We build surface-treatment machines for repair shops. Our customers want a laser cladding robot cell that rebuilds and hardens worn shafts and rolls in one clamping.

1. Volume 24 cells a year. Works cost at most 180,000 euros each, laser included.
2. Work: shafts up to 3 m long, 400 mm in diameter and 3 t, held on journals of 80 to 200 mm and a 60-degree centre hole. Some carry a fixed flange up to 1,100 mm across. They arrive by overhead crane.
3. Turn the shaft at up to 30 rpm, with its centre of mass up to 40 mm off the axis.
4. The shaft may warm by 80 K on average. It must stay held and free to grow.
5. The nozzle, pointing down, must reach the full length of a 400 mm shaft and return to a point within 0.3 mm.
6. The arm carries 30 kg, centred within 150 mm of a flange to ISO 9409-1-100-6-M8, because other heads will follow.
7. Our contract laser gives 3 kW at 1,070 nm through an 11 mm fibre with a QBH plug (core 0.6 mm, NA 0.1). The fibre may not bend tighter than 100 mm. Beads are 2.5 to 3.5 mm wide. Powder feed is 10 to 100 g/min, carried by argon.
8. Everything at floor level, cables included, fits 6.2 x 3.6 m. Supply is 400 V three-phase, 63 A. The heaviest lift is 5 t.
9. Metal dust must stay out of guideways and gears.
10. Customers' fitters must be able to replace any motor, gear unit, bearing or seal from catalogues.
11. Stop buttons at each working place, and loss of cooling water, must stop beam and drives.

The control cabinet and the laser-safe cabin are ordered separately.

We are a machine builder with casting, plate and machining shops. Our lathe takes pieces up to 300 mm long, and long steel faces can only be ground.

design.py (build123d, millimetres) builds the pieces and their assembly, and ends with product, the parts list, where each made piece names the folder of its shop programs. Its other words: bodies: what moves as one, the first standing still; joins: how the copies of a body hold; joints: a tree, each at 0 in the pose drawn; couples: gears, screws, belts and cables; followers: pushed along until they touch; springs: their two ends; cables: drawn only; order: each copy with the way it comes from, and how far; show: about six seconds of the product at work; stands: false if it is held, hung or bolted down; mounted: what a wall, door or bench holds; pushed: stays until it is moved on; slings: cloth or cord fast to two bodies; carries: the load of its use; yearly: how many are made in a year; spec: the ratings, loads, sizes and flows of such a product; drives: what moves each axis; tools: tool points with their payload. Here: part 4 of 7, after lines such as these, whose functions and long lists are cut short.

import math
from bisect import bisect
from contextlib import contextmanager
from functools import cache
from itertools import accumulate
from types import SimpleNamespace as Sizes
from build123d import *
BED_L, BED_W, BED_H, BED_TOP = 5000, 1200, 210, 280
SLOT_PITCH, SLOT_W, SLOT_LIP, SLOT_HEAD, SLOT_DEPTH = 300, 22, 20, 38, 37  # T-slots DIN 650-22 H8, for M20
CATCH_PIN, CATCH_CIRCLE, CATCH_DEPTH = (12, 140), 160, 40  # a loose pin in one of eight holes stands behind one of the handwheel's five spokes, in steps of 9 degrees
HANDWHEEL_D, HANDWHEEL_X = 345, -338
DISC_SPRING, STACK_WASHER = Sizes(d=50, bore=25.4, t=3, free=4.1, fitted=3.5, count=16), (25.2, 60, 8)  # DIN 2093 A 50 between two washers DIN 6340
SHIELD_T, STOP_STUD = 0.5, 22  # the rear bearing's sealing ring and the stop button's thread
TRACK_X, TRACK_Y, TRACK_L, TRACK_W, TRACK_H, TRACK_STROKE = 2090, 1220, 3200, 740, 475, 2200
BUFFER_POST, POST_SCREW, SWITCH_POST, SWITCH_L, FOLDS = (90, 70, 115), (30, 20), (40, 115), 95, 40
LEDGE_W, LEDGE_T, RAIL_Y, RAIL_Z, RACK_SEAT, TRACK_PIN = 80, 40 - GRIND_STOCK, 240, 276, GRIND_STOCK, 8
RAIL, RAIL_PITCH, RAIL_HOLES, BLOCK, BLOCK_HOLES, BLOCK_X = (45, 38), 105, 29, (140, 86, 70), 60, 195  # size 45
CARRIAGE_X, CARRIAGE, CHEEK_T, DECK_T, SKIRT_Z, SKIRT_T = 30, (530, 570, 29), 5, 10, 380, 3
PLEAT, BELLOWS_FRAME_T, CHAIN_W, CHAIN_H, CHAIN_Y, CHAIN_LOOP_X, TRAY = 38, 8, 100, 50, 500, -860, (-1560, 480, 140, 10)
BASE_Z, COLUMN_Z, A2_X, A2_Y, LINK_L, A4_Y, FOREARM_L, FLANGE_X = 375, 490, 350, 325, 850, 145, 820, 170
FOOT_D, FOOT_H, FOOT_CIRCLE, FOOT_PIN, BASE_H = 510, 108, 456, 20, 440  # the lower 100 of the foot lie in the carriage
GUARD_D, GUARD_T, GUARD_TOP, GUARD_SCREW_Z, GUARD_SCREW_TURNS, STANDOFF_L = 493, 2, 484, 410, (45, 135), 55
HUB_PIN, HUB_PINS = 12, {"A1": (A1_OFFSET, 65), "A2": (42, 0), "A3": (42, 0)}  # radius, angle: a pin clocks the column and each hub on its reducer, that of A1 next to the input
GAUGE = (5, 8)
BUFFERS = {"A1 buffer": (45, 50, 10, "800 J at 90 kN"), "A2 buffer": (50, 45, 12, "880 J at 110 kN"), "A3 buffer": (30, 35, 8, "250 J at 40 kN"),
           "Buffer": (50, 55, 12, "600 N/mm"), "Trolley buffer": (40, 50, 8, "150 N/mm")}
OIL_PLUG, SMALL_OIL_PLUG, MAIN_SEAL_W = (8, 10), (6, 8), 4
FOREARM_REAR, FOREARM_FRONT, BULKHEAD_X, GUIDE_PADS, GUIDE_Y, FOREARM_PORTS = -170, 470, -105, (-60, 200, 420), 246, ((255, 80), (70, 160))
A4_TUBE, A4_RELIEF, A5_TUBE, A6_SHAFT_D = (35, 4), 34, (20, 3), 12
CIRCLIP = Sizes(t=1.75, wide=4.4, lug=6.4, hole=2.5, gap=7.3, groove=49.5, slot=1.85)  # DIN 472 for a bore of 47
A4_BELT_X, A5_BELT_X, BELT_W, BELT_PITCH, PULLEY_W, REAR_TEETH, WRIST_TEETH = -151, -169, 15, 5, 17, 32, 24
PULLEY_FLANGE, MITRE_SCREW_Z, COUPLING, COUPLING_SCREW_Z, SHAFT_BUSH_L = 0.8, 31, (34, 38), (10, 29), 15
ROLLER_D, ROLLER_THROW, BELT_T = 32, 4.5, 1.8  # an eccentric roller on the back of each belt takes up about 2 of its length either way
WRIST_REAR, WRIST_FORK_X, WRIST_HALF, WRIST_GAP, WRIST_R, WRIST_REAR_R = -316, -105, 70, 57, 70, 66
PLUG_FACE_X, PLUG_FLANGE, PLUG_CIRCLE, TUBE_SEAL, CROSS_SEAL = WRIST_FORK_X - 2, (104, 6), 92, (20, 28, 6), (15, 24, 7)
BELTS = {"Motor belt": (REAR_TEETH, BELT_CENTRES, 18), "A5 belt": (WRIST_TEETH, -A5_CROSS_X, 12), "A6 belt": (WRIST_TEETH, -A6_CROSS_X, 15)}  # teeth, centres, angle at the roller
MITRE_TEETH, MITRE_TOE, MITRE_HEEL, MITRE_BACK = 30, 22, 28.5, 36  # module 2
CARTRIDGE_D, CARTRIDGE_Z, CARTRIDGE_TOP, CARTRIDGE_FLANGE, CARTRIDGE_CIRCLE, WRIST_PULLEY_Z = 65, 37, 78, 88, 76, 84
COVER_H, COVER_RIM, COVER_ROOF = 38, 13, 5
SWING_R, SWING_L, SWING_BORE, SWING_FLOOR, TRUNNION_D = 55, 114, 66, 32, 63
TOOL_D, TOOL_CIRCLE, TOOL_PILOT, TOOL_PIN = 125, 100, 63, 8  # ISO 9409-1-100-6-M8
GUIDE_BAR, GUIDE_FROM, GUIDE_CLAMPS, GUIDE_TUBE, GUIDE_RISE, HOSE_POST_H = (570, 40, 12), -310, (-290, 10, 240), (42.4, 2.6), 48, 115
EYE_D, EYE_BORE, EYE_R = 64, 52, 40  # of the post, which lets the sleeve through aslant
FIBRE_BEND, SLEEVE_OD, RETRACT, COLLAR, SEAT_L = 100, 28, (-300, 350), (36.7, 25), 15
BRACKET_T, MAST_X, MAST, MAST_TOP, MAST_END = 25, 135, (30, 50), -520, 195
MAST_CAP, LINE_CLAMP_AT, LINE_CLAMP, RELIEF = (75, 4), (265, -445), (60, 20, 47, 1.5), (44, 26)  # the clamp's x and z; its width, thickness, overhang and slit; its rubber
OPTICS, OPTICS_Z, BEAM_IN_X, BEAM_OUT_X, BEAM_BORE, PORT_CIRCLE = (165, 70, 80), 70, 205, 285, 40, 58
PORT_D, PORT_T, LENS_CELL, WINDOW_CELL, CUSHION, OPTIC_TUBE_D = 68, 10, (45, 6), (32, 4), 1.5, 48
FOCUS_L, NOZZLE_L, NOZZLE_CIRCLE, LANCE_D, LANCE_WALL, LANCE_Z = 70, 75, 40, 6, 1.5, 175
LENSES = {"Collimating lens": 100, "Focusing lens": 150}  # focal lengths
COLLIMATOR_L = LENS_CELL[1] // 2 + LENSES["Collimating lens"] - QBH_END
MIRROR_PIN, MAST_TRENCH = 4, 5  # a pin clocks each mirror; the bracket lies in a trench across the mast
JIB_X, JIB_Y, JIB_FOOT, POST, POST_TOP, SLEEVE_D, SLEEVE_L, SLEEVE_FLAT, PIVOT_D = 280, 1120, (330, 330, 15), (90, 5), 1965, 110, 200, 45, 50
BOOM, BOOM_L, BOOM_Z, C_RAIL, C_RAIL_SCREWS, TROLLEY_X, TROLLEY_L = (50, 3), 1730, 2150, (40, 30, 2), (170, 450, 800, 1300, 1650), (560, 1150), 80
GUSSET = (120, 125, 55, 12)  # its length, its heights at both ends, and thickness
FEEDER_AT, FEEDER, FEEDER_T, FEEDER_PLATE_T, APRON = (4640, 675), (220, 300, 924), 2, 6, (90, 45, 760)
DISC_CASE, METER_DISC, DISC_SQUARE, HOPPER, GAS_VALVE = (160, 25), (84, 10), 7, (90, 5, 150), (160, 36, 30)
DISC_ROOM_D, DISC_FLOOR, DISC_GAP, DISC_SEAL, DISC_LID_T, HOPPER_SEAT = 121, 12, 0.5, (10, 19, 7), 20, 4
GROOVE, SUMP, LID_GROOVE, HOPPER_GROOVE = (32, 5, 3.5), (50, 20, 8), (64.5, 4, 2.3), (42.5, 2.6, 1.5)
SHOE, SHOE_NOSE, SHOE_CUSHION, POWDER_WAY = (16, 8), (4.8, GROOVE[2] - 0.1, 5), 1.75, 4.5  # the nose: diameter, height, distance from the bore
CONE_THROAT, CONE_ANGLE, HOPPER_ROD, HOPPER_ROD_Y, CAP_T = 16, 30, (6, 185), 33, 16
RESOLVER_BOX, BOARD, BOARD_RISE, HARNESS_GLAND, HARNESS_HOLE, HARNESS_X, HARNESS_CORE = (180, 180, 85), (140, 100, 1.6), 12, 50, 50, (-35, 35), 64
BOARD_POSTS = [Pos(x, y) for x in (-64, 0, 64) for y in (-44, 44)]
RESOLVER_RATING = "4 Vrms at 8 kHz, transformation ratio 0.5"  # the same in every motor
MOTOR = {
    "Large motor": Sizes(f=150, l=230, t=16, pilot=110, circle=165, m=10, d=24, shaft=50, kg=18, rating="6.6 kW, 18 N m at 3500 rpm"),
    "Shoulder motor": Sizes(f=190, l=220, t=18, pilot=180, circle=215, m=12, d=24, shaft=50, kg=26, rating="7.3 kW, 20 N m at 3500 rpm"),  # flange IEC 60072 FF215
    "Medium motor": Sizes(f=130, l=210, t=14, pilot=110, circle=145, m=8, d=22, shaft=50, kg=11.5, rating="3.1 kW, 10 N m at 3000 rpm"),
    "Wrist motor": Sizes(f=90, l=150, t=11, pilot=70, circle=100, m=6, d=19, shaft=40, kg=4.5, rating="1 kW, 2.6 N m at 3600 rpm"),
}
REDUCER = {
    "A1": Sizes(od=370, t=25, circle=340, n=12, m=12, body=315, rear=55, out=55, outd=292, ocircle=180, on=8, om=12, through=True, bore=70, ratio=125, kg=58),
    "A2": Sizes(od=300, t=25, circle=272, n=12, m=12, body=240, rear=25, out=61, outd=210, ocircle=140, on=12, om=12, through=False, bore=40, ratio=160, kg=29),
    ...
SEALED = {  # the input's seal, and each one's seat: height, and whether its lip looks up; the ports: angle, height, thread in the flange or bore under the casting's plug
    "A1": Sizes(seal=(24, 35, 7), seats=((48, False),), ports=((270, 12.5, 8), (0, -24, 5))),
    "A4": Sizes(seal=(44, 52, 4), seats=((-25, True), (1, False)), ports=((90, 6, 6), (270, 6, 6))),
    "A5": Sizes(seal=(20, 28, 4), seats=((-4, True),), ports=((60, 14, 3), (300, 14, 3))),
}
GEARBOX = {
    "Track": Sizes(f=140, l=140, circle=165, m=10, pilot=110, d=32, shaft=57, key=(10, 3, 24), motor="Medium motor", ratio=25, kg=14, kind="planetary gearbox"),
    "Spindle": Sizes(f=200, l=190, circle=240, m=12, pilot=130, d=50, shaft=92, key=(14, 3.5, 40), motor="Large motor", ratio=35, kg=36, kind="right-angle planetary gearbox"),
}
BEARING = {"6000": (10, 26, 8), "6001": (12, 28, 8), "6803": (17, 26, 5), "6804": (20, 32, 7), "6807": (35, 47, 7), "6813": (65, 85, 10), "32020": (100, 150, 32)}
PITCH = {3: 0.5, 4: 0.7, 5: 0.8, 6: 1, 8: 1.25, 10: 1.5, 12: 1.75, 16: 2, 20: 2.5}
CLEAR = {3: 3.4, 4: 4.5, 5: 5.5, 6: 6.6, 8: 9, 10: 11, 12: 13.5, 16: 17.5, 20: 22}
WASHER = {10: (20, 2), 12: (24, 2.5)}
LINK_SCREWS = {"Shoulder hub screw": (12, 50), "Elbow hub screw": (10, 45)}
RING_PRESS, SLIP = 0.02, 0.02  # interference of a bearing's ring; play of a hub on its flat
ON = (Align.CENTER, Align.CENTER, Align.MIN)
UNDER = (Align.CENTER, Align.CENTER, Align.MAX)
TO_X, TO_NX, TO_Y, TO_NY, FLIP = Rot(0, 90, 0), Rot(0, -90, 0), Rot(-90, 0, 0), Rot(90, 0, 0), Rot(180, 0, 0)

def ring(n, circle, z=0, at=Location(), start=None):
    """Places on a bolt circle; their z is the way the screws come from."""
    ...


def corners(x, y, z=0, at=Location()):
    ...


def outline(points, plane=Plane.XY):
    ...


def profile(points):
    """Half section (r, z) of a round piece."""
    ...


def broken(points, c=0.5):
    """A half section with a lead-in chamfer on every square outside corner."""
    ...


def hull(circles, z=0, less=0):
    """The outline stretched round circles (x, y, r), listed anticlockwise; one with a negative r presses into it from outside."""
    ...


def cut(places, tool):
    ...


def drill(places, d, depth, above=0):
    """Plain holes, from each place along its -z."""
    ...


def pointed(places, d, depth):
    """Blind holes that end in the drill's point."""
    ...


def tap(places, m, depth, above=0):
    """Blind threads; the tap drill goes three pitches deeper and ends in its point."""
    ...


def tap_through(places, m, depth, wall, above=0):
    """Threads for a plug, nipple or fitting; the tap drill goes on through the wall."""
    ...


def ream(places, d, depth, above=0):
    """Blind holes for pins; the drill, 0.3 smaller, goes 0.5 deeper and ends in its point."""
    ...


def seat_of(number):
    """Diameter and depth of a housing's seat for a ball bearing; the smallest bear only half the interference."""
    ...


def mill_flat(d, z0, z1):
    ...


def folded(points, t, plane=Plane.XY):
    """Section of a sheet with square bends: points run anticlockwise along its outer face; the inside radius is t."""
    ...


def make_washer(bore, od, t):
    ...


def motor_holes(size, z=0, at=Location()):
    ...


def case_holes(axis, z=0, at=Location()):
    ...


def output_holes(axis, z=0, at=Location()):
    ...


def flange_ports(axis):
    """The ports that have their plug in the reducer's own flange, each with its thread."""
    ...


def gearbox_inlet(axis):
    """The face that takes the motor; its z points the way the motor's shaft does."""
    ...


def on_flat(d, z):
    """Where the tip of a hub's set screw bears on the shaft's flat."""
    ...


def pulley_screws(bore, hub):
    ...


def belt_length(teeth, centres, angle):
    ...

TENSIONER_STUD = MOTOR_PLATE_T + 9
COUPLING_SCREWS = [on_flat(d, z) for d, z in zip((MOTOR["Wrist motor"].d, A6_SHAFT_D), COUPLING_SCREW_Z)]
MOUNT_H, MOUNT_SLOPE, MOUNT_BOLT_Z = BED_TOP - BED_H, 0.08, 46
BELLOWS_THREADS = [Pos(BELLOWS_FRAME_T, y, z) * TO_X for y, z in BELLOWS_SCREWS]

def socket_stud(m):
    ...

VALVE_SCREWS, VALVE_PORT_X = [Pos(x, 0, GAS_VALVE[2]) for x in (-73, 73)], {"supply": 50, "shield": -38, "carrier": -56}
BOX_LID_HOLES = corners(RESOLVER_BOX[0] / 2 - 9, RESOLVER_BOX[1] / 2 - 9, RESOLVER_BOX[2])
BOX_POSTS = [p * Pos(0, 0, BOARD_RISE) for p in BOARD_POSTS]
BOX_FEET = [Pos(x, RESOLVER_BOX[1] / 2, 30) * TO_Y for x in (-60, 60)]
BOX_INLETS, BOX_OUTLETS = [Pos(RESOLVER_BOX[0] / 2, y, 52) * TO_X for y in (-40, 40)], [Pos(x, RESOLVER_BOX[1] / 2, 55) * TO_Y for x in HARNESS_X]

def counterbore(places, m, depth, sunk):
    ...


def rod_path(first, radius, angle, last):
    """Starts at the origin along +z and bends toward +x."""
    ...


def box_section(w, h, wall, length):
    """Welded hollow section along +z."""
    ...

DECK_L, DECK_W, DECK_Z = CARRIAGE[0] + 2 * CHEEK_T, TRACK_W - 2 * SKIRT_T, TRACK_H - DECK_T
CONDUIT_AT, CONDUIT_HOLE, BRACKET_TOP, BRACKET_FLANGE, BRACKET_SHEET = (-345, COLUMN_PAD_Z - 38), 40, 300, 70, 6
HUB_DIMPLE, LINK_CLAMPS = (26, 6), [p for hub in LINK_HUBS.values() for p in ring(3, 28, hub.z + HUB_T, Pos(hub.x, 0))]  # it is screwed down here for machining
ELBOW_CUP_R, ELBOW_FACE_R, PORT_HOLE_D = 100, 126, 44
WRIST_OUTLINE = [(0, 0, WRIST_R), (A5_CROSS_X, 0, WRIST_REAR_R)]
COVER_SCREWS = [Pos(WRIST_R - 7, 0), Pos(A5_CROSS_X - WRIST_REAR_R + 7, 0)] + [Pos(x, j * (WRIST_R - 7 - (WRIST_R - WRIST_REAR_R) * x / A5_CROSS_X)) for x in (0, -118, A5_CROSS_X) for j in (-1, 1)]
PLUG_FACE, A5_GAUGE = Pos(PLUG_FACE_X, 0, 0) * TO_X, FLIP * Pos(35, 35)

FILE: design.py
def cartridge_profile(flanged):
    (od, w), seal = seat_of("6001"), CROSS_SEAL[1] / 2
    under = CARTRIDGE_TOP - w
    r, step, head = (CARTRIDGE_D / 2 - 0.02, under, CARTRIDGE_FLANGE / 2) if flanged else (TRUNNION_D / 2 - 0.02, SWING_R, (BEARING["6813"][0] + RING_PRESS) / 2)
    rim = [(r, step), (head, step), (head, CARTRIDGE_TOP)]
    return broken([(od / 2, CARTRIDGE_Z), (r, CARTRIDGE_Z), *rim, (od / 2, CARTRIDGE_TOP), (od / 2, under), (seal, under), (seal, CARTRIDGE_Z + w), (od / 2, CARTRIDGE_Z + w)])


@cache
def make_bevel_cartridge():
    with BuildPart() as part:
        revolve(profile(cartridge_profile(True)), Axis.Z)
        drill(ring(4, CARTRIDGE_CIRCLE, CARTRIDGE_TOP), CLEAR[4], BEARING["6001"][2])
    return part.part


@cache
def make_trunnion():
    with BuildPart() as part:
        revolve(profile(cartridge_profile(False)), Axis.Z)
        tap(ring(2, 46, CARTRIDGE_TOP), 6, 12)  # for a puller
    return part.part


CROSS_END = WRIST_PULLEY_Z + PULLEY_W
CROSS_SHAFT = broken([(0, MITRE_TOE), (6, MITRE_TOE), (6, CARTRIDGE_Z + 8), (CROSS_SEAL[0] / 2, CARTRIDGE_Z + 8), (CROSS_SEAL[0] / 2, CARTRIDGE_TOP - 8), (6, CARTRIDGE_TOP - 8), (6, CROSS_END), (0, CROSS_END)])
CROSS_FLATS = ((MITRE_TOE, MITRE_BACK), (WRIST_PULLEY_Z, CROSS_END))


@cache
def make_cross_shaft():
    with BuildPart() as part:
        revolve(profile(CROSS_SHAFT), Axis.Z)
        for z0, z1 in CROSS_FLATS:
            mill_flat(A6_SHAFT_D, z0, z1)
    return part.part


COVER_ROUND = 12


@cache
def make_wrist_cover():
    with BuildPart() as part:
        extrude(hull(WRIST_OUTLINE), COVER_H)
        fillet(part.edges().group_by(Axis.Z)[-1], COVER_ROUND)
        extrude(hull(WRIST_OUTLINE, 0, COVER_RIM), COVER_H - COVER_ROOF, mode=Mode.SUBTRACT)
        counterbore([p * Pos(0, 0, COVER_H) for p in COVER_SCREWS], 4, COVER_H, 10)
    return part.part


A6_FRAME, SWING_BLOCK, SWING_RELIEF = Pos(SWING_L, 0, 0) * TO_X, 57, (90, 9)
SWING_SEAT_Z = WRIST_HALF + REDUCER["A5"].t - REDUCER["A5"].out
SWING_PLUGS = [Pos(30, j * SWING_R, 0) * way for j, way in ((1, TO_Y), (-1, TO_NY))]
TRUNNION_LOCK = Pos(0, TRUNNION_D / 2 - 0.02, -(SWING_R + CARTRIDGE_Z) / 2) * TO_Y  # the tip of its set screw


@cache
def make_swing_frame():
    a5, a6 = REDUCER["A5"], REDUCER["A6"]
    with BuildPart() as part:
        Cylinder(SWING_R, 2 * SWING_R)
        with Locations((SWING_BLOCK / 2, 0, 0)):
            Box(SWING_BLOCK, 2 * SWING_R, 2 * SWING_R)
        with Locations(A6_FRAME):
            Cylinder(SWING_R - 0.5, SWING_L - SWING_BLOCK, align=UNDER)
        drill([Pos(0, 0, SWING_R)], *SWING_RELIEF)
        drill([Pos(0, 0, SWING_R)], a5.outd, SWING_R - SWING_SEAT_Z)
        drill([FLIP * Pos(0, 0, SWING_R)], TRUNNION_D, SWING_R + SWING_FLOOR)
        drill([A6_FRAME], SWING_BORE, SWING_L - 15)
        drill([A6_FRAME], a6.body, a6.rear + 1)
        drill(output_holes("A5", SWING_SEAT_Z), a5.om, 18)
        tap(case_holes("A6", 0, A6_FRAME), a6.m, 9.5)
        drill([TRUNNION_LOCK], 8, 1, SWING_R)
        tap_through(SWING_PLUGS, OIL_PLUG[0], 12, 24)
        ream([A5_GAUGE * Pos(0, 0, SWING_R), Pos(SWING_L - 25, 0, SWING_R - 0.5)], *GAUGE)
    return part.part


TOOL_T = FLANGE_X - SWING_L - REDUCER["A6"].out + 4
TOOL_FLANGE = broken([(0, -6), (TOOL_PILOT / 2, -6), (TOOL_PILOT / 2, 0), (TOOL_D / 2, 0), (TOOL_D / 2, -TOOL_T), (REDUCER["A6"].outd / 2, -TOOL_T), (REDUCER["A6"].outd / 2, 4 - TOOL_T), (0, 4 - TOOL_T)])
TOOL_PIN_AT = Pos(TOOL_CIRCLE / 2, 0)


@cache
def make_tool_flange():
    with BuildPart() as part:
        revolve(profile(TOOL_FLANGE), Axis.Z)
        counterbore(output_holes("A6", -6), 6, TOOL_T - 10, 7)
        tap(ring(6, TOOL_CIRCLE), 8, 16)
        drill([TOOL_PIN_AT], TOOL_PIN, TOOL_T)
        ream([Pos(-TOOL_D / 2, 0, -TOOL_T / 2) * TO_NX], *GAUGE)
    return part.part


# ---------------------------------------------------------------- cladding head
BRACKET_END, OPTIC_BORE = MAST_X + MAST_TRENCH, 28
BRACKET_OUTLINE = [(0, 0, TOOL_D / 2), (BRACKET_END - 2, 2 - MAST[1] / 2, 2), (BRACKET_END - 2, MAST[1] / 2 - 2, 2)]
MAST_BOLTS = {"bracket": [(y, BRACKET_T / 2) for y in (-12, 12)], "optics": [(0, OPTICS_Z + z) for z in (15, 65)], "lance": [(y, LANCE_Z + 10) for y in (-11, 11)],
              "lines": [(y, LINE_CLAMP_AT[1] + LINE_CLAMP[1] / 2) for y in (-15, 15)]}
OPTICS_X, BEAM_Z_AXIS = MAST_X + MAST[0], OPTICS_Z + OPTICS[2] / 2
PORTS = {"collimator": Pos(BEAM_IN_X, 0, OPTICS_Z) * FLIP, "first mirror": Pos(BEAM_IN_X, 0, OPTICS_Z + OPTICS[2]),
         "second mirror": Pos(BEAM_OUT_X, 0, OPTICS_Z) * FLIP, "focus": Pos(BEAM_OUT_X, 0, OPTICS_Z + OPTICS[2])}
SENSOR_AT, LANCE_AT = Pos(OPTICS_X + OPTICS[0], 0, BEAM_Z_AXIS) * TO_X, (205, 48)
MIRRORS = [PORTS["first mirror"] * FLIP, PORTS["second mirror"] * FLIP * Rot(0, 0, 180)]
MIRROR_PIN_AT, MIRROR_STUBS = Pos(0, -PORT_CIRCLE / 2), [Rot(0, 0, turn) * Pos(PORT_D / 2 + 12, 0, -PORT_T / 2) * TO_X for turn in (70, 110)]


@cache
def make_head_bracket():
    with BuildPart() as part:
        extrude(hull(BRACKET_OUTLINE), BRACKET_T)
        Cylinder(TOOL_PILOT / 2 - 0.02, 5, align=UNDER)
        counterbore(ring(6, TOOL_CIRCLE, BRACKET_T), 8, BRACKET_T, 9)
        drill([TOOL_PIN_AT], TOOL_PIN, 0, BRACKET_T)
        tap([Pos(BRACKET_END, y, z) * TO_X for y, z in MAST_BOLTS["bracket"]], 8, 22)
    return part.part


@cache
def make_head_mast():
    with BuildPart() as part:
        with Locations((MAST_X + MAST[0] / 2, 0, MAST_TOP)):
            Box(*MAST, MAST_END - MAST_TOP, align=ON)
        for name, holes in MAST_BOLTS.items():
            drill([Pos(OPTICS_X, y, z) * TO_X for y, z in holes], CLEAR[6 if name in ("lance", "lines") else 8], MAST[0])
        with Locations((MAST_X, 0, BRACKET_T / 2)):
            Box(2 * MAST_TRENCH, MAST[1], BRACKET_T + SLIP, mode=Mode.SUBTRACT)
    return part.part


LINE_SCREW = Pos(LINE_CLAMP_AT[0] + RELIEF[0] / 2 + 12, -LINE_CLAMP[0] / 2, LINE_CLAMP_AT[1] + LINE_CLAMP[1] / 2) * TO_NY


@cache
def make_line_clamp():
    """Its bore lies along the axis of A6 and outboard of the mast, so the sleeve comes in from above however the wrist stands. The fibre's plug, 30 across, passes it."""
    (x, z), (w, t, overhang, slit) = LINE_CLAMP_AT, LINE_CLAMP
    with BuildPart() as part:
        with Locations((OPTICS_X, -w / 2, z)):
            Box(x + overhang - OPTICS_X, w, t, align=Align.MIN)
        drill([Pos(x, 0, z + t)], RELIEF[0], t)
        cut([Pos(x, -slit / 2, z)], Solid.make_box(overhang, slit, t))
        drill([LINE_SCREW], CLEAR[6], w / 2)
        tap([LINE_SCREW], 6, 47)
        tap([Pos(OPTICS_X, y, at) * TO_NX for y, at in MAST_BOLTS["lines"]], 6, 13)
    return part.part


@cache
def make_mirror_block():
    """It stays dry: the flanges of the two mirrors cool it."""
    with BuildPart() as part:
        with Locations((OPTICS_X + OPTICS[0] / 2, 0, OPTICS_Z)):
            Box(*OPTICS, align=ON)
        drill([PORTS["focus"], PORTS["first mirror"]], BEAM_BORE, OPTICS[2])
        pointed([SENSOR_AT], 22.5, OPTICS_X + OPTICS[0] - BEAM_IN_X)
        drill([SENSOR_AT], 24, 12)
        for port in PORTS.values():
            tap(ring(4, PORT_CIRCLE, 0, port), 4, 8)
        ream([mirror * MIRROR_PIN_AT * FLIP for mirror in MIRRORS], MIRROR_PIN, 6)
        tap([Pos(OPTICS_X, y, z) * TO_NX for y, z in MAST_BOLTS["optics"]], 8, 17)
    return part.part


def optic_tube(length, far_end):
    d, t = LENS_CELL[0], LENS_CELL[1] + CUSHION
    return broken([(d / 2, 0), (PORT_D / 2, 0), (PORT_D / 2, PORT_T), (OPTIC_TUBE_D / 2, PORT_T), (OPTIC_TUBE_D / 2, length), *far_end, (OPTIC_BORE / 2, t), (d / 2, t)])


WINDOW_SEAT = FOCUS_L - WINDOW_CELL[1] - CUSHION
COLLIMATOR = optic_tube(COLLIMATOR_L, [(OPTIC_BORE / 2, COLLIMATOR_L)])
FOCUS_TUBE = optic_tube(FOCUS_L, [(WINDOW_CELL[0] / 2, FOCUS_L), (WINDOW_CELL[0] / 2, WINDOW_SEAT), (OPTIC_BORE / 2, WINDOW_SEAT)])


@cache
def make_collimator_tube():
    with BuildPart() as part:
        revolve(profile(COLLIMATOR), Axis.Z)
        drill(ring(4, PORT_CIRCLE, PORT_T), CLEAR[4], PORT_T)
        tap(ring(4, NOZZLE_CIRCLE, COLLIMATOR_L, start=0), 3, 7)
    return part.part


@cache
def make_focus_tube():
    with BuildPart() as part:
        revolve(profile(FOCUS_TUBE), Axis.Z)
        drill(ring(4, PORT_CIRCLE, PORT_T), CLEAR[4], PORT_T)
        tap(ring(4, NOZZLE_CIRCLE, FOCUS_L, start=0), 3, 7)
    return part.part


NOZZLE_R, NOZZLE_T, NOZZLE_RIM, NOZZLE_BORE = 27, 12, 3, 8.2  # the rim centres it on the focus tube
JACKET_H, JACKET_LAND, WATER_R, SOLDER_GAP = 17, 4, (13.5, 16.5), 0.03  # the water runs round between these radii
JACKET_TOP, RIM_R = NOZZLE_T + JACKET_H, OPTIC_TUBE_D / 2 + 0.03
NOZZLE = broken([(12, 0), (RIM_R, 0), (RIM_R, -NOZZLE_RIM), (NOZZLE_R, -NOZZLE_RIM), (NOZZLE_R, NOZZLE_T), (WATER_R[1], NOZZLE_T), (WATER_R[1], NOZZLE_T + JACKET_LAND), (WATER_R[0], NOZZLE_T + JACKET_LAND),
                 (WATER_R[0], JACKET_TOP), (5.5, NOZZLE_L), (0, NOZZLE_L), (0, 45), (7, 45)])
JACKET = broken([(WATER_R[1] + SOLDER_GAP, NOZZLE_T), (OPTIC_TUBE_D / 2, NOZZLE_T), (OPTIC_TUBE_D / 2, JACKET_TOP), (WATER_R[0] + SOLDER_GAP, JACKET_TOP),
                 (WATER_R[0] + SOLDER_GAP, JACKET_TOP - JACKET_LAND), (WATER_R[1] + SOLDER_GAP, JACKET_TOP - JACKET_LAND)])
GAS_PORT = Rot(0, 0, 45) * Pos(NOZZLE_R, 0, NOZZLE_T / 2) * TO_X
JACKET_SPOT_FACE = (14, 1)  # each water fitting seals on one
JACKET_PORTS = [Rot(0, 0, turn) * Pos(OPTIC_TUBE_D / 2 - JACKET_SPOT_FACE[1], 0, NOZZLE_T + JACKET_H / 2) * TO_X for turn in (135, 315)]


@cache
def make_nozzle():
    with BuildPart() as part:
        revolve(profile(NOZZLE), Axis.Z)
        drill(ring(4, NOZZLE_CIRCLE, NOZZLE_T, start=0), CLEAR[3], NOZZLE_T)
        drill([Pos(0, 0, NOZZLE_L)], NOZZLE_BORE, NOZZLE_L)
        tap_through([GAS_PORT], 5, 7, 18)
    return part.part


@cache
def make_nozzle_jacket():
    with BuildPart() as part:
        revolve(profile(JACKET), Axis.Z)
        drill(ring(4, NOZZLE_CIRCLE, JACKET_TOP, start=0), CLEAR[3], JACKET_H)
        drill(JACKET_PORTS, JACKET_SPOT_FACE[0], 0, 2)
        drill(JACKET_PORTS, 6, 9)
    return part.part


LANCE_HOLDER, LANCE_SLIT = (OPTICS_X, 220, -20, 70, 20), (1.5, 33)  # the slit's width, and the y where it ends
LANCE_SCREW = Pos(LANCE_HOLDER[1], 62, LANCE_Z + 10) * TO_X
LANCE = (75, 20, 48, 85)  # straight, bend radius, angle, straight
# The tip screws onto the lance, and a nut locks it 10 from the beam. Its jet leaves 1.5 wide, and lands as 2.9 x 4.3 round the spot
LANCE_THREAD, TIP_L, TIP_ON, TIP_THREAD, TIP_BORES, TIP_NUT = 14, 29, 7, 9, ((2.5, 19), 1.5), (10, 3.2)
LANCE_TIP = broken([(0, 0), (4.5, 0), (4.5, 14), (1.8, TIP_L), (0, TIP_L)])


@cache
def make_lance_holder():
    """The lance is slid and turned until its jet meets the beam, and then clamped."""
    (x0, x1, y0, y1, t), (slit, slit_end) = LANCE_HOLDER, LANCE_SLIT
    with BuildPart() as part:
        with Locations((x0, y0, LANCE_Z)):
            Box(x1 - x0, y1 - y0, t, align=Align.MIN)
        drill([Pos(*LANCE_AT, LANCE_Z + t)], LANCE_D, t)
        cut([Pos(LANCE_AT[0] - slit / 2, slit_end, LANCE_Z)], Solid.make_box(slit, y1 - slit_end, t))
        drill([LANCE_SCREW], CLEAR[5], x1 - LANCE_AT[0])
        tap([LANCE_SCREW], 5, 27)
        tap([Pos(x0, y, z) * TO_NX for y, z in MAST_BOLTS["lance"]], 6, 13)
    return part.part


@cache
def make_powder_lance():
    path = rod_path(*LANCE)
    with BuildPart() as part:
        with BuildSketch():
            Circle(LANCE_D / 2)
            Circle(LANCE_D / 2 - LANCE_WALL, mode=Mode.SUBTRACT)
        sweep(path=path)
    return part.part


@cache
def make_lance_tip():
    with BuildPart() as part:
        revolve(profile(LANCE_TIP), Axis.Z)
        tap([FLIP], LANCE_D, TIP_THREAD)
        pointed([FLIP], *TIP_BORES[0])
        drill([FLIP], TIP_BORES[1], TIP_L)
    return part.part


# ---------------------------------------------------------------- jib
@cache
def make_jib_foot():
    with BuildPart() as part:
        with BuildSketch():
            RectangleRounded(*JIB_FOOT[:2], 15)
        extrude(amount=JIB_FOOT[2])
        drill(corners(JIB_FOOT[0] / 2 - 35, JIB_FOOT[1] / 2 - 35), 24, 0, JIB_FOOT[2])  # floor anchors M20
        drill([Location()], 30, 0, JIB_FOOT[2])
    return part.part


@cache
def make_jib_post():
    with BuildPart() as part:
        Cylinder(POST[0] / 2, POST_TOP - JIB_FOOT[2], align=ON)
        drill([Location()], POST[0] - 2 * POST[1], 0, POST_TOP)
    return part.part


PIVOT_COLLAR, PIVOT_FLAT, PIVOT_FLAT_H, DOG_M, JIB_SWING = 15, 9.5, 26, 20, 43  # a set screw in the sleeve meets the flat and limits the swing
PIVOT_FLAT_Z, SWING_DOG = PIVOT_COLLAR + 5 + SLEEVE_L / 2, Pos(-SLEEVE_D / 2, 0, SLEEVE_L / 2) * TO_NX
PIVOT_TOP = PIVOT_COLLAR + SLEEVE_L + 10.3
PIVOT = broken([(0, -25), (POST[0] / 2 - POST[1] - 0.25, -25), (POST[0] / 2 - POST[1] - 0.25, 0), (POST[0] / 2 - 1, 0), (POST[0] / 2 - 1, 4), (34, PIVOT_COLLAR), (PIVOT_D / 2, PIVOT_COLLAR), (PIVOT_D / 2, PIVOT_TOP), (0, PIVOT_TOP)], 1)


@cache
def make_jib_pivot():
    with BuildPart() as part:
        revolve(profile(PIVOT), Axis.Z)
        tap([Pos(0, 0, PIVOT_TOP)], 12, 24)
        cut([Pos(-PIVOT_FLAT - PIVOT_D, -PIVOT_D / 2, PIVOT_FLAT_Z - PIVOT_FLAT_H / 2)], Solid.make_box(PIVOT_D, PIVOT_D, PIVOT_FLAT_H))
    return part.part


SLEEVE = broken([(30, 0), (SLEEVE_D / 2, 0), (SLEEVE_D / 2, SLEEVE_L), (30, SLEEVE_L), (30, SLEEVE_L - 42), (28, SLEEVE_L - 42), (28, 42), (30, 42)], 1)


@cache
def make_jib_sleeve():
    with BuildPart() as part:
        revolve(profile(SLEEVE), Axis.Z)
        cut([Pos(SLEEVE_FLAT, -SLEEVE_D / 2, 0)], Solid.make_box(20, SLEEVE_D, SLEEVE_L))
        drill([SWING_DOG], DOG_M, SLEEVE_D / 2)
    return part.part


@cache
def make_jib_boom():
    """Along z; the rail hangs under +x."""
    with BuildPart() as part:
        add(box_section(BOOM[0], *BOOM, BOOM_L))
        drill([Pos(BOOM[0] / 2, 0, z) * TO_X for z in C_RAIL_SCREWS], 6, 2 * BOOM[1])
    return part.part


BOOM_BUFFER = Pos(77, 0) * FLIP


@cache
def make_boom_stop():
    with BuildPart() as part:
        with BuildSketch():
            with Locations((38, 0)):
                RectangleRounded(136, 60, 4)
        extrude(amount=6)
        drill([BOOM_BUFFER], BUFFERS["Trolley buffer"][2], 6)
    return part.part


@cache
def make_boom_gusset():
    length, high, low, t = GUSSET
    with BuildPart() as part:
        extrude(outline([(0, 0), (0, -high), (30, -high), (length, -low), (length, 0)]), t, dir=(0, 0, 1))
    return part.part


# ---------------------------------------------------------------- powder feeder
FEEDER_IN_H, FEEDER_LIP = FEEDER[2] - 2 * FEEDER_PLATE_T, 25
FEEDER_DOOR_HOLES = [Pos(FEEDER[0], y, z) * TO_X for y in (13, FEEDER[1] - 13) for z in (60, FEEDER_IN_H / 2, FEEDER_IN_H - 60)]
FEEDER_SECTION = [(FEEDER[0], FEEDER[1] - FEEDER_LIP), FEEDER[:2], (0, FEEDER[1]), (0, 0), (FEEDER[0], 0), (FEEDER[0], FEEDER_LIP)]
APRON_SECTION = [(APRON[0], FEEDER[1] - 10), (0, FEEDER[1] - 10), (0, 10), (APRON[0], 10)]
CONSOLE_AT = Pos(0, FEEDER[1] / 2, APRON[2] + 5)
CONSOLE_PORT, CONSOLE_PORT_D = CONSOLE_AT * Pos(0, 0, 85) * TO_X, 30
CONSOLE_HOLES = corners(40, 100, 0, CONSOLE_PORT)
FEEDER_MIDDLE, FEEDER_GLANDS = Pos(FEEDER[0] / 2, FEEDER[1] / 2), [Pos(-100, FEEDER[1] / 2 + y, FEEDER_T) for y in (0, 60)]  # for mains, and for the stop circuit


@cache
def make_feeder_shell():
    with BuildPart() as part:
        extrude(folded(FEEDER_SECTION, FEEDER_T), FEEDER_IN_H, dir=(0, 0, 1))
        drill(FEEDER_DOOR_HOLES, 4, FEEDER_T)
        drill(CONSOLE_HOLES, CLEAR[5], 0, FEEDER_T)
        drill([CONSOLE_PORT], CONSOLE_PORT_D, 0, FEEDER_T)
    return part.part


@cache
def make_feeder_apron():
    """Its face is x = 0; it leans back against the shell."""
    deep, shallow, high = APRON
    with BuildPart() as part:
        extrude(folded(APRON_SECTION, FEEDER_T), high, dir=(0, 0, 1))
        extrude(outline([(deep, 0), (deep + 10, 0), (deep + 10, high), (shallow, high)], Plane.XZ), FEEDER[1], both=True, mode=Mode.SUBTRACT)
    return part.part


@cache
def make_feeder_door():
    with BuildPart() as part:
        with Locations((-FEEDER_IN_H / 2, FEEDER[1] / 2)):
            Box(FEEDER_IN_H - 10, FEEDER[1] - 8, FEEDER_T, align=ON)
        drill([Pos(-p.position.Z, p.position.Y) for p in FEEDER_DOOR_HOLES], CLEAR[4], 0, FEEDER_T)
        drill(FEEDER_GLANDS, 21, FEEDER_T)
    return part.part


@cache
def make_feeder_base():
    with BuildPart() as part:
        with BuildSketch():
            with Locations(((FEEDER[0] - APRON[0] - 10) / 2, FEEDER[1] / 2)):
                RectangleRounded(FEEDER[0] + APRON[0] + 30, FEEDER[1] + 20, 10)
        extrude(amount=FEEDER_PLATE_T)
        drill([FEEDER_MIDDLE * Pos(0, y) for y in (-90, 90)], CLEAR[12], 0, FEEDER_PLATE_T)  # floor anchors M12
    return part.part


DISC_CASE_CIRCLE, VALVE_AT, FEEDER_EARTH = 146, Pos(0, 105, FEEDER_PLATE_T), Pos(70, -110) * FLIP


@cache
def make_feeder_top():
    with BuildPart() as part:
        with BuildSketch():
            RectangleRounded(*FEEDER[:2], 4)
        extrude(amount=FEEDER_PLATE_T)
        drill([Location()], 14, 0, FEEDER_PLATE_T)
        drill(ring(4, 64), CLEAR[5], 0, FEEDER_PLATE_T)
        drill(ring(4, DISC_CASE_CIRCLE), 5, 0, FEEDER_PLATE_T)
        drill([VALVE_AT * Pos(p.position.X, 0) for p in VALVE_SCREWS], 5, FEEDER_PLATE_T)
        drill([FEEDER_EARTH], 6, FEEDER_PLATE_T)
    return part.part


DISC_CASE_PROFILE = broken([(DISC_SEAL[1] / 2, 0), (DISC_CASE[0] / 2, 0), (DISC_CASE[0] / 2, DISC_CASE[1]), (DISC_ROOM_D / 2, DISC_CASE[1]), (DISC_ROOM_D / 2, DISC_FLOOR),
                            (6, DISC_FLOOR), (6, DISC_SEAL[2]), (DISC_SEAL[1] / 2, DISC_SEAL[2])])


def face_groove(z, r, w, depth, x=0):
    cut([Pos(x, 0, z - depth)], make_washer(2 * r - w, 2 * r + w, depth))


@cache
def make_disc_case():
    with BuildPart() as part:
        revolve(profile(DISC_CASE_PROFILE), Axis.Z)
        face_groove(DISC_CASE[1], *LID_GROOVE)
        face_groove(DISC_FLOOR, *SUMP)
        drill(ring(4, 64, 0, FLIP), 9.5, 6)  # over the heads of the motor's screws
        drill(ring(4, DISC_CASE_CIRCLE), CLEAR[5], 0, DISC_CASE[1])
    return part.part


METER_DISC_PROFILE = broken([(DISC_SQUARE / 2, 0), (METER_DISC[0] / 2, 0), (METER_DISC[0] / 2, METER_DISC[1]), (DISC_SQUARE / 2, METER_DISC[1])])


@cache
def make_metering_disc():
    with BuildPart() as part:
        revolve(profile(METER_DISC_PROFILE), Axis.Z)
        Box(DISC_SQUARE, DISC_SQUARE, METER_DISC[1], align=ON, mode=Mode.SUBTRACT)
        face_groove(METER_DISC[1], *GROOVE)
    return part.part


DISC_LID = broken([(0, 0), (DISC_CASE[0] / 2, 0), (DISC_CASE[0] / 2, DISC_LID_T), (0, DISC_LID_T)])
HOPPER_FLOOR = Pos(GROOVE[0], 0, DISC_LID_T - HOPPER_SEAT)
LID_PORTS = {"powder": Pos(-GROOVE[0], 0, DISC_LID_T), "carrier": Pos(-28, 44, DISC_LID_T), "balance": Pos(-28, -44, DISC_LID_T), "relief": Pos(-54, 0, DISC_LID_T)}
HOPPER_RODS = [Pos(0, y) for y in (-HOPPER_ROD_Y, HOPPER_ROD_Y)]
SHOE_Z = DISC_FLOOR + DISC_GAP + METER_DISC[1] - DISC_CASE[1]  # the disc's top, from the lid
SHOE_POCKET = SHOE_Z + SHOE[1] + SHOE_CUSHION
SHOES = [Pos(side * GROOVE[0], 0, SHOE_Z) * Rot(0, 0, -90 - side * math.degrees(math.asin(SHOE_NOSE[2] / 2 / GROOVE[0]))) for side in (1, -1)]


@cache
def make_groove_shoe():
    """An O-ring presses it on the disc, and its nose stops the groove. Under the hopper its sole strikes the groove level; opposite, the nose turns powder and gas up into the bore."""
    d, high, x = SHOE_NOSE
    with BuildPart() as part:
        Cylinder(SHOE[0] / 2 - 0.05, SHOE[1], align=ON)
        with Locations((x, 0)):
            Cylinder(d / 2, high, align=UNDER)
        drill([Location()], POWDER_WAY, 0, SHOE[1])
    return part.part


@cache
def make_disc_lid():
    with BuildPart() as part:
        revolve(profile(DISC_LID), Axis.Z)
        drill([HOPPER_FLOOR], HOPPER[0] + 0.2, 0, HOPPER_SEAT)
        face_groove(HOPPER_FLOOR.position.Z, *HOPPER_GROOVE, x=GROOVE[0])
        drill([Pos(x, 0, SHOE_POCKET) for x in (-GROOVE[0], GROOVE[0])], SHOE[0], SHOE_POCKET)
        with Locations(HOPPER_FLOOR):
            CounterSinkHole(POWDER_WAY / 2, CONE_THROAT / 2, counter_sink_angle=90)
        tap([HOPPER_FLOOR * p for p in HOPPER_RODS], HOPPER_ROD[0], 9)
        tap_through(LID_PORTS.values(), 6, 8, DISC_LID_T)
        drill(ring(4, DISC_CASE_CIRCLE, DISC_LID_T), CLEAR[5], DISC_LID_T)
    return part.part


CONE_R = HOPPER[0] / 2 - HOPPER[1] - 0.4  # room for the scatter of a cast tube's bore
CONE_H = round((CONE_R - 1 - CONE_THROAT / 2) / math.tan(math.radians(CONE_ANGLE)))
HOPPER_CONE = broken([(CONE_THROAT / 2, 0), (CONE_R, 0), (CONE_R, CONE_H), (CONE_R - 1, CONE_H), (CONE_THROAT / 2, 1)])


@cache
def make_hopper_cone():
    with BuildPart() as part:
        revolve(profile(HOPPER_CONE), Axis.Z)
        drill(HOPPER_RODS, CLEAR[HOPPER_ROD[0]], 0, CONE_H)
    return part.part


@cache
def make_hopper():
    with BuildPart() as part:
        Cylinder(HOPPER[0] / 2, HOPPER[2], align=ON)
        drill([Location()], HOPPER[0] - 2 * HOPPER[1], 0, HOPPER[2])
    return part.part


CAP_SPIGOT = 6
HOPPER_CAP = broken([(0, -CAP_SPIGOT), (CONE_R, -CAP_SPIGOT), (CONE_R, 0), (HOPPER[0] / 2 + 3, 0), (HOPPER[0] / 2 + 3, CAP_T), (0, CAP_T)])
STIRRER_AT, CAP_PORT = Pos(0, 0, CAP_T), Pos(-32, 0, CAP_T)

@cache
def make_hopper_cap():
    """Two nuts free it for filling; tube and cone then lift off to be wiped out."""
    with BuildPart() as part:
        revolve(profile(HOPPER_CAP), Axis.Z)
        face_groove(HOPPER_GROOVE[2], *HOPPER_GROOVE)
        drill([STIRRER_AT], 16, CAP_T + CAP_SPIGOT)
        tap_through([CAP_PORT], 6, 8, CAP_T + CAP_SPIGOT)
        drill(HOPPER_RODS, CLEAR[HOPPER_ROD[0]], CAP_SPIGOT, CAP_T)
    return part.part


@cache
def make_resolver_board():
    with BuildPart() as part:
        Box(*BOARD, align=ON)
        drill(BOARD_POSTS, 3.2, 0, BOARD[2])
    return part.part


# ---------------------------------------------------------------- list of pieces
ORANGE, GREY, BLACK, LIGHT, GREEN = "#e8601c paint", "#4a4d50 paint", "#17181b paint", "#a3a5a3 paint", "#24402f paint"
S235, C45, CRMO, ALU, A356 = "mild steel S235", "steel C45", "alloy steel 42CrMo4", "aluminium 6061-T6", "aluminium A356"
PIECES = {}


def made(material, finish, *names):
    for name in names:
        PIECES[name] = {"folder": name.lower().replace(" ", "_"), "material": material, "finish": finish}


def bought(name, sold_as, finish="steel", material=None, kg=None, threads=None):
    entry = {"bought": sold_as, "finish": finish, "material": material, "grams": kg and round(1000 * kg), "threads": threads}
    PIECES[name] = {key: value for key, value in entry.items() if value}


def point(at, x=0, y=0, z=0):
    return [round(v, 3) for v in (at * Pos(x, y, z)).position]


def toward(at, x=0, y=0, z=1):
    return [round(v, 6) for v in ((at * Pos(x, y, z)).position - at.position).normalized()]


def threads(places, m, depth, male=False, pitch=None):
    return [{"male": male, "d": m, "pitch": pitch or PITCH[m], "from": point(p), "to": point(p, z=-depth)} for p in places]


def stud(m, length, pitch=None):
    return threads([Location()], m, length, True, pitch)


made("cast iron", ORANGE, "Tailstock body")
made(C45, "steel", "Quill", "Spindle nut", "Rack", "Slot pin")
made(S235, ORANGE, "Tailstock cap", "Spindle housing", "Spindle cap", "Headstock side", "Headstock base", "Headstock apron", "Headstock step", "Headstock face",
     "Headstock cleat", "Headstock drive plate", "Headstock top", "Headstock rear")
made(CRMO, "steel", "Spindle", "Spindle gear", "Spindle pinion", "Track pinion", "Cross shaft", "Trunnion", "A1 dog")
made("hardened shaft steel", "steel", "A4 tube", "A5 tube", "A6 shaft")
made(S235, GREY, "Track beam", "Track tie", "Track foot", "Beam cap", "Front ledge", "Rear ledge", "Track end", "Buffer post", "Carriage plate", "Drive hanger", "Carriage cheek", "Carriage deck", "Carriage skirt", "Chain arm", "Chain tray")
made("steel DC01", "steel", "Hanger shim")
made("ductile iron", ORANGE, "Base", "Column")
made("steel DC01", BLACK, "Base guard")
made(S235, BLACK, "Column bracket", "Link bracket", "A1 stop")
made(C45, "blackened steel", "Dog cap")
made(S235, ORANGE, "A3 stop")
made(A356, ORANGE, "Link arm", "Forearm", "Wrist housing")
made(ALU, ORANGE, "Motor plate", "Wrist cover", "Swing frame")
made(ALU, "aluminium", "Guide bar", "Guide clamp", "Guide tube", "Hose post", "Wrist plug", "Bevel cartridge", "Disc case", "Disc lid", "Hopper cap", "Hopper cone")
made(ALU, "#1a1b22 paint", "Motor spacer", "Head bracket", "Head mast", "Mirror block", "Collimator tube", "Focus tube", "Lance holder")
made(C45, "blackened steel", "Tool flange", "Clamp bar")
made("copper", "copper", "Nozzle", "Nozzle jacket", "Powder lance")
made("acetal (POM)", "white plastic", "Groove shoe")
made(S235, LIGHT, "Jib foot", "Jib post", "Jib sleeve", "Jib boom", "Boom stop", "Jib pivot")
made("steel DC01", "#b4b8ae paint", "Feeder shell", "Feeder apron", "Feeder door")
made(S235, "#b4b8ae paint", "Feeder base", "Feeder top")
made("stainless steel 304", "stainless steel", "Metering disc")
made("acrylic", "clear", "Hopper")
made("FR4", "green", "Resolver board")
made("copper", "copper", "Lance tip")
made(S235, GREY, "Switch post")
made("steel DC01", ORANGE, "Headstock hatch")
made("steel DC01", BLACK, "Guard strap")
made(S235, LIGHT, "Boom gusset")
made(ALU, "aluminium", "Spring seat", "Line clamp")
made("spring steel", "steel", "Return spring")

bought("Bed", f"cast iron T-slot floor plate {BED_L} x {BED_W} x {BED_H}, aged and planed, three slots DIN 650-{SLOT_W} H8", GREY, "cast iron")
MOUNT = "wedge levelling mount 240 x 135, 40 kN"
bought("Mount shoe", MOUNT, GREEN, "cast iron")
bought("Mount wedge", MOUNT, GREEN, "cast iron", threads=threads([Pos(0, -60, MOUNT_BOLT_Z) * TO_NY], 16, 80))
bought("Mount bolt", MOUNT, "blackened steel", threads=stud(16, 110))
bought("T-nut", "T-slot nut DIN 508 M20 x 22", "blackened steel", threads=threads([Pos(0, 0, 14)], 20, 28))
LEAD_SCREW = "lead screw Tr 36 x 6 left-hand with bronze flange nut"
bought("Feed screw", LEAD_SCREW, threads=threads([Pos(0, 0, HANDWHEEL_X - 13)], 16, 23, True))
bought("Feed nut", LEAD_SCREW, "bronze", "phosphor bronze")
for name in ("Thrust washer", "Thrust race"):
    bought(name, "thrust ball bearing 51105")
bought("Disc spring", "disc spring DIN 2093 A, {0.d} x {0.bore} x {0.t}, {0.free} high unloaded, 12000 N".format(DISC_SPRING), "blackened steel", "spring steel")
bought("Stack washer", "hardened washer DIN 6340, 25 x 60 x 8", "blackened steel")
bought("Handwheel", "spoked handwheel 345 with grip", "chrome", "cast iron")
bought("Handwheel nut", "ISO7040 M16")
bought("Live centre", "heavy live centre Morse 5, 60 degrees, hardened, for 3 t")
bought("Ball knob", "press-on ball knob 32 with tolerance ring", "#e8601c plastic", "PA6")
bought("Oil cup", "oil cup M10", ORANGE, threads=stud(10, 10))
STOP_STATION = "emergency stop button in a box of its own, 24 V, with two opening contacts and cable gland"
bought("Stop box", STOP_STATION, "#d9a12b plastic", kg=0.25)
bought("Tailstock stop", STOP_STATION, "#b5261e plastic", kg=0.08)
CHUCK = "four-jaw independent lathe chuck 550, each jaw on a self-locking lead screw"
bought("Chuck body", CHUCK, "#77756e paint", "cast iron")
bought("Chuck jaw", CHUCK, "blackened steel")
bought("Chuck screw", CHUCK, "blackened steel")
bought("Spindle key", "parallel key DIN 6885 AB 28 x 16, cut to 45")
bought("Spindle seal", "radial shaft seal 120 x 140 x 12", "black rubber", "rubber NBR")
bought("Bearing shield", "Nilos sealing ring for bearing 32020", "zinc steel")
bought("Grease nipple", "grease nipple DIN 71412 M10", "zinc steel", threads=stud(10, 7))
bought("Lubricator", "automatic grease cartridge 60 ml with gear brush", "black plastic", kg=0.15, threads=stud(10, 12))
STOP = "emergency stop button 22, 24 V, with two opening contacts"
bought("Headstock stop", STOP, "#b5261e plastic", kg=0.08, threads=stud(STOP_STUD, 12, 1.5))
bought("Stop nut", f"lock nut M{STOP_STUD} x 1.5", "nickel", "brass C360", threads=threads([FLIP], STOP_STUD, 5, pitch=1.5))
bought("End washer", "shaft end washer 13 x 60 x 5", "blackened steel")
bought("Pivot washer", "shaft end washer 13 x 76 x 6", "zinc steel")
bought("Rail", "profile rail size 45")
PINS = {"Datum pin": (TRACK_PIN, 20), "Rack pin": (TRACK_PIN, 40), "Foot pin": (FOOT_PIN, 50), "Hub pin": (HUB_PIN, 30), "Flange pin": (TOOL_PIN, 20), "Mirror pin": (MIRROR_PIN, 12), "Catch pin": CATCH_PIN}
for name, (d, length) in PINS.items():
    bought(name, f"ISO2338 {d}x{length}")
for seat in ("Foot", "Hub"):
    bought(f"{seat} diamond pin", "diamond dowel pin {} x {}, hardened and ground, shank p6".format(*PINS[f"{seat} pin"]))
bought("Rail block", "ball guide block size 45, 78 kN", kg=2.8, threads=threads(corners(BLOCK_HOLES / 2, BLOCK_HOLES / 2, BLOCK[2]), 10, 17))
BELLOWS_L = {"Left bellows": (TRACK_L - DECK_L) // 2 + CARRIAGE_X, "Right bellows": (TRACK_L - DECK_L) // 2 - CARRIAGE_X}
for name in BELLOWS_L:
    bought(name, f"pleated way cover of coated fabric, {FOLDS} folds, 120 closed to 2700 open", "#141416 plastic", "fabric")
bought("Bellows frame", "end frame for way covers", BLACK, ALU, threads=threads(BELLOWS_THREADS, 5, BELLOWS_FRAME_T))
bought("Energy chain", "energy chain 100 x 50", "#2a2b2d plastic", "PA6", 6)
bought("Chain end", "end bracket for energy chain 100 x 50", "#2a2b2d plastic", "PA6")
bought("Supply connector", "heavy-duty modular power inlet 400 V 40 A with 24 V and signal contacts, for the cabinet's cable", "#8c8d8d paint", kg=0.9)
for name, (d, length, m, rating) in BUFFERS.items():
    bought(name, f"polyurethane rubber buffer {d} x {length} on a steel plate with M{m} stud, {rating}", "black rubber", "rubber", threads=stud(m, 1.5 * m))
bought("Limit switch", "inductive proximity switch 24 V, side-sensing, range 8, M12 stud", "nickel", kg=0.08, threads=stud(12, 18))
bought("Guard standoff", "hexagon standoff M6 x 56, male and female", "zinc steel", threads=stud(6, 8) + threads([Pos(0, 0, STANDOFF_L)], 6, 15))
SOCKETS = {"Motor gland": (40, 48, 34, 1.5, "cable gland M40"), "Harness gland": (HARNESS_GLAND, 58, 38, 1.5, "cable gland M50"), "Feeder gland": (20, 26, 24, 1.5, "cable gland M20"),
           "Hose fitting": (6, 10, 18, 1, "push-in fitting M6"), "Gas fitting": (5, 8, 14, 0.8, "push-in fitting M5"), "Water fitting": (6, 12, 16, 1, "push-on fitting M6 with sealing ring and nut, for hose 8 x 6")}
GLAND_NUTS = {20: 24, 40: 46}
for name, (m, _, _, pitch, sold_as) in SOCKETS.items():
    bought(name, sold_as, "nickel", "brass C360", threads=stud(m, socket_stud(m), pitch))
for m, flats in GLAND_NUTS.items():
    bought(f"Gland nut {m}", f"gland lock nut M{m} x 1.5", "nickel", "brass C360", threads=threads([FLIP], m, 5, pitch=1.5))
ENCLOSURE = "die-cast enclosure 180 x 180 x 90"
bought("Resolver box", ENCLOSURE, BLACK, "aluminium A380", threads=threads(BOX_POSTS, 3, 9) + threads(BOX_LID_HOLES, 5, 14) + threads(BOX_FEET, 6, 11) + threads(BOX_INLETS, HARNESS_GLAND, 8, pitch=1.5))
bought("Resolver box lid", ENCLOSURE, BLACK, "aluminium A380")
for size, s in MOTOR.items():
    for part, share in (("case", 0.25), ("stator", 0.38), ("rotor", 0.22), ("bearing", 0), ("brake", 0.09), ("resolver", 0.03)):
        bought(f"{size} {part}", f"AC servo motor 400 V, {s.rating}, with 24 V holding brake and resolver ({RESOLVER_RATING})", {"case": BLACK, "stator": "copper"}.get(part, "steel"), kg=share * s.kg)
for axis, s in REDUCER.items():
    sold_as = f"cycloidal reducer {s.od}, {s.ratio} to 1, with main bearings" + ", sealed on both sides, with fill and drain ports" * (axis in SEALED)
    holes = {"case": [t for at, m in flange_ports(axis) for t in threads([at], m, 1.5 * m)], "output": not s.through and threads(output_holes(axis, s.out), s.om, 2.2 * s.om)}
    for part, share in (("case", 0.22), ("output", 0.6), ("input", 0), ("bearing", 0), ("seal", 0), *[("input seal", 0)] * (axis in SEALED)):
        rubber = part.endswith("seal")
        bought(f"{axis} reducer {part}", sold_as, "black rubber" if rubber else ORANGE if part == "case" else "steel", rubber and "rubber NBR", share * s.kg, holes.get(part))
for axis, s in GEARBOX.items():
    holes = {"case": threads(motor_holes(s.motor, 0, gearbox_inlet(axis) * FLIP), MOTOR[s.motor].m, 24), "output": threads([Pos(0, 0, s.shaft)], 12, 28)}
    for part, share in (("case", 0.8), ("output", 0), ("input", 0)):
        bought(f"{axis} gearbox {part}", f"{s.kind} {s.f}, {s.ratio} to 1", BLACK if part == "case" else "steel", kg=share * s.kg, threads=holes.get(part))
for number, (bore, od, w) in BEARING.items():
    for side in ("inner", "outer"):
        bought(f"Bearing {number} {side}", f"BEARING {number}" if bore < 25 else f"{'taper roller' if number == '32020' else 'sealed ball'} bearing {number}, {bore} x {od} x {w}")
bought("Bore circlip", "bore circlip DIN 472 47 x {0.t}, groove {0.groove} x {0.slot}".format(CIRCLIP), "blackened steel", "spring steel")
FRONT_FLANGE = PULLEY_W - PULLEY_FLANGE
PULLEYS = {"A4 tube pulley": (REAR_TEETH, A4_TUBE[0], 0, FRONT_FLANGE), "A5 tube pulley": (REAR_TEETH, A5_TUBE[0], 0, FRONT_FLANGE), "A4 motor pulley": (REAR_TEETH, MOTOR["Wrist motor"].d, 23, 0),
           "A5 motor pulley": (REAR_TEETH, MOTOR["Wrist motor"].d, 0, 0), "Cross pulley": (WRIST_TEETH, A6_SHAFT_D, 0, 0), "Wrist pulley": (WRIST_TEETH, A6_SHAFT_D, 0, FRONT_FLANGE)}
MITRES = {"Mitre gear": A6_SHAFT_D, "Tube mitre gear": A5_TUBE[0]}
HUB_SCREWS = {name: (pulley_screws(bore, hub), 6 if bore > 30 else 8) for name, (_, bore, hub, _) in PULLEYS.items()}
HUB_SCREWS |= {name: ([on_flat(bore, MITRE_SCREW_Z)], 8) for name, bore in MITRES.items()} | {"Shaft coupling": (COUPLING_SCREWS, 8)}


def hub_threads(name):
    places, length = HUB_SCREWS[name]
    return threads([p * Pos(0, 0, length + 0.5) for p in places], 4, length + 0.5)


for name, (teeth, bore, *_) in PULLEYS.items():
    bought(name, f"timing pulley HTD 5M, {teeth} teeth, one flange, bore {bore} with flat", threads=hub_threads(name))
for name, sizes in BELTS.items():
    bought(name, f"timing belt HTD {belt_length(*sizes)}-5M-{BELT_W}", "black rubber", "rubber")
TENSIONERS = {"A4 tensioner": (A4_BELT_X - FOREARM_REAR, True), "A5 tensioner": (A5_BELT_X - FOREARM_REAR, True), "Wrist tensioner": (WRIST_PULLEY_Z - WRIST_HALF, False)}
for name, (rise, with_stud) in TENSIONERS.items():
    bought(name, f"eccentric tension roller {ROLLER_D} x {PULLEY_W}, {rise + PULLEY_W} high, {'with M8 stud' if with_stud else 'for M6'}", threads=with_stud and stud(8, TENSIONER_STUD))
bought("Tensioner nut", "ISO4032 M8")
for name, size in (("Tube seal", TUBE_SEAL), ("Cross seal", CROSS_SEAL)):
    bought(name, "radial shaft seal {} x {} x {}".format(*size), "black rubber", "rubber NBR")
bought("Oil plug", "screw plug M8 with thread seal", "zinc steel", threads=stud(*OIL_PLUG))
bought("Small oil plug", "screw plug M6 with thread seal", "zinc steel", threads=stud(*SMALL_OIL_PLUG))
for name, (m, length) in LINK_SCREWS.items():
    bought(name, f"socket screw M{m} x {length}, 10.9, with captive washer", "blackened steel", threads=stud(m, length - WASHER[m][1]))
bought("Earth lug", "ring terminal M6 for the earth lead, 4 mm2", "nickel", "copper")
for name, bore in MITRES.items():
    bought(name, f"hardened mitre gear, module 2, 30 teeth, bore {bore} with flat", threads=hub_threads(name))
bought("Shaft coupling", "flexible coupling 19 to 12, 10 N m, bores with flats", "aluminium", threads=hub_threads("Shaft coupling"))
bought("Shaft bush", "wrapped plain bearing 12 x 14 x 15, PTFE-lined", "bronze", "phosphor bronze")
bought("Tube guard", f"rubber edge guard for tube {GUIDE_TUBE[0]}", "black rubber", "rubber EPDM")
bought("Eye guard", f"rubber bell mouth for a {EYE_D} hole", "black rubber", "rubber EPDM")
bought("Sleeve collar", f"split spring collar for dress-pack sleeve {SLEEVE_OD}", "black plastic", "PA6")
bought("Strain relief", f"end fitting for dress-pack sleeve {SLEEVE_OD}, with slit rubber cable star {RELIEF[0]}", "#b4b8ae plastic", "rubber EPDM")
bought("Mast cap", "rubber end cap for bar {1} x {0}".format(*MAST), "black rubber", "rubber EPDM")
bought("Clamp knob", "star knob 32 with stud M5 x 14", "black plastic", threads=threads([FLIP], 5, 14, True))
bought("Hose union", "push-in reducer 6 to 4", "nickel", "brass C360")
bought("Tip nut", f"ISO4035 M{LANCE_D}")
for name, focal in LENSES.items():
    bought(name, "fused silica lens in its cell, {} x {}, f = {}, coated for 1070 nm".format(*LENS_CELL, focal), "clear", "glass")
bought("Mirror", f"water-cooled copper laser mirror {BEAM_BORE} on a flange, 45 degrees, diamond-turned and coated for 1070 nm", "gold", "copper")
bought("Cover glass", "fused silica protective window 32 x 4", "clear", "glass")
for name in ("Fibre receiver", "Fibre plug"):
    bought(name, "water-cooled QBH fibre connector with bayonet receiver and interlock contacts", "stainless steel", kg=0.35)
bought("Mirror sensor", "infrared mirror temperature sensor 24 V", "#1a1c2e plastic", kg=0.25, threads=stud(24, 10, 1.5))
bought("Jib bush", "flanged bronze bush 50 x 60 x 45", "bronze", "phosphor bronze")
bought("Festoon rail", "festoon C-rail 40 x 30", "zinc steel")
for name, finish in (("Trolley", "zinc steel"), ("Saddle", "black plastic")):
    bought(name, "festoon trolley with cable saddle", finish, kg=0.35)
LASER, COOLER = "fibre laser source 3 kW, 400 V, with emergency stop and fuses", "water chiller 10 kW, 400 V, with fans and two circuits, for source and head, each with its flow switch"
for name, finish, kg in (("Source case", "#8c8d8d paint", 420), ("Source door", "#b0b1ae paint", 20), ("Source fascia", "#45474b paint", 3), ("Source handle", "black plastic", 0.3), ("Door latch", "chrome", 0.2),
                         ("Stop button", "#b5261e plastic", 0.1), ("Source lamp", "chrome", 0.05), ("Eye bolt", "zinc steel", 0.2)):
    bought(name, LASER, finish, kg=kg)
for name, finish, kg in (("Chiller frame", "#1d2450 paint", 265), ("Chiller upper door", "#c9c6b6 paint", 6), ("Chiller lower door", "#c9c6b6 paint", 7), ("Chiller side", "#c9c6b6 paint", 9), ("Chiller display", "#3f7f8f plastic", 0.4),
                         ("Chiller switch", "#b5261e plastic", 0.1), ("Chiller latch", "black plastic", 0.05), ("Fan guard", "zinc steel", 1.5),
                         ("Chiller plate", "#b4b8ae plastic", 0.1), ("Chiller hinge", "black plastic", 0.05), ("Head flow switch", "brass", 0.3)):
    bought(name, COOLER, finish, kg=kg)
bought("Console", "operator console with touch screen, emergency stop and feeder controller, 230 V", "#c8cacb paint", kg=4, threads=threads(corners(40, 100, 0, Pos(0, 0, 85) * TO_X), 5, 12))
bought("Console screen", PIECES["Console"]["bought"], "#6f93b5 plastic", kg=0.3)
bought("Console rail", PIECES["Console"]["bought"], "white plastic", kg=0.1)
bought("Console stop", PIECES["Console"]["bought"], "#b5261e plastic", kg=0.08)
bought("Console plate", PIECES["Console"]["bought"], "#d9a12b plastic", kg=0.05)
bought("Console knob", PIECES["Console"]["bought"], "#8c8d8d plastic", kg=0.02)
bought("Disc motor", "DC gear motor 24 V 15 W with encoder, 10 rpm, 2 N m", "black plastic", kg=0.9, threads=threads(ring(4, 64), 5, 12))
bought("Disc motor shaft", PIECES["Disc motor"]["bought"])
bought("Stirrer", "powder stirrer 24 V 5 W, sealed", "black plastic", kg=0.4, threads=stud(16, 12))
bought("Hopper rod", "ROD M{}x{}".format(*HOPPER_ROD))
bought("Hopper nut", "sealing nut M6 with moulded-in ring", "zinc steel", threads=threads([FLIP], 6, 8))
bought("Relief valve", "relief valve M6, 2 bar, with sintered filter", "brass", "brass C360", threads=stud(6, socket_stud(6)))
bought("Disc seal", "pressure shaft seal {} x {} x {}, for 5 bar".format(*DISC_SEAL), "black rubber", "rubber NBR")
bought("Gas valve", "argon block with 1.5 bar pressure regulator, gauge, solenoid valve 24 V 5 W and two flow regulators", "aluminium", kg=0.8)
O_RINGS = {"Lid O-ring": (126, 3), "Lens O-ring": (38, 2), "Window O-ring": (28, 2), "Hopper O-ring": (83, 2), "Shoe O-ring": (10, 2)}
for name, size in O_RINGS.items():
    bought(name, "ORING {}x{}".format(*size), "black rubber", "rubber NBR")
GROMMETS = {"Deck grommet": (HARNESS_HOLE, 42, DECK_T, 0), "Column grommet": (68, 63, 26, 0), "Forearm grommet": (PORT_HOLE_D, 39, 24, 0), "Conduit grommet": (CONDUIT_HOLE, SLEEVE_OD, BRACKET_SHEET, 3),
            "Console grommet": (CONSOLE_PORT_D, 24, FEEDER_T, 2), "Belt port plug": (PORT_HOLE_D, 0, 10, 0)}
for name, (hole, *_) in GROMMETS.items():
    bought(name, f"{'slit ' * (name == 'Conduit grommet')}{'blind ' * (name == 'Belt port plug')}rubber grommet for a {hole} hole", "black rubber", "rubber EPDM")
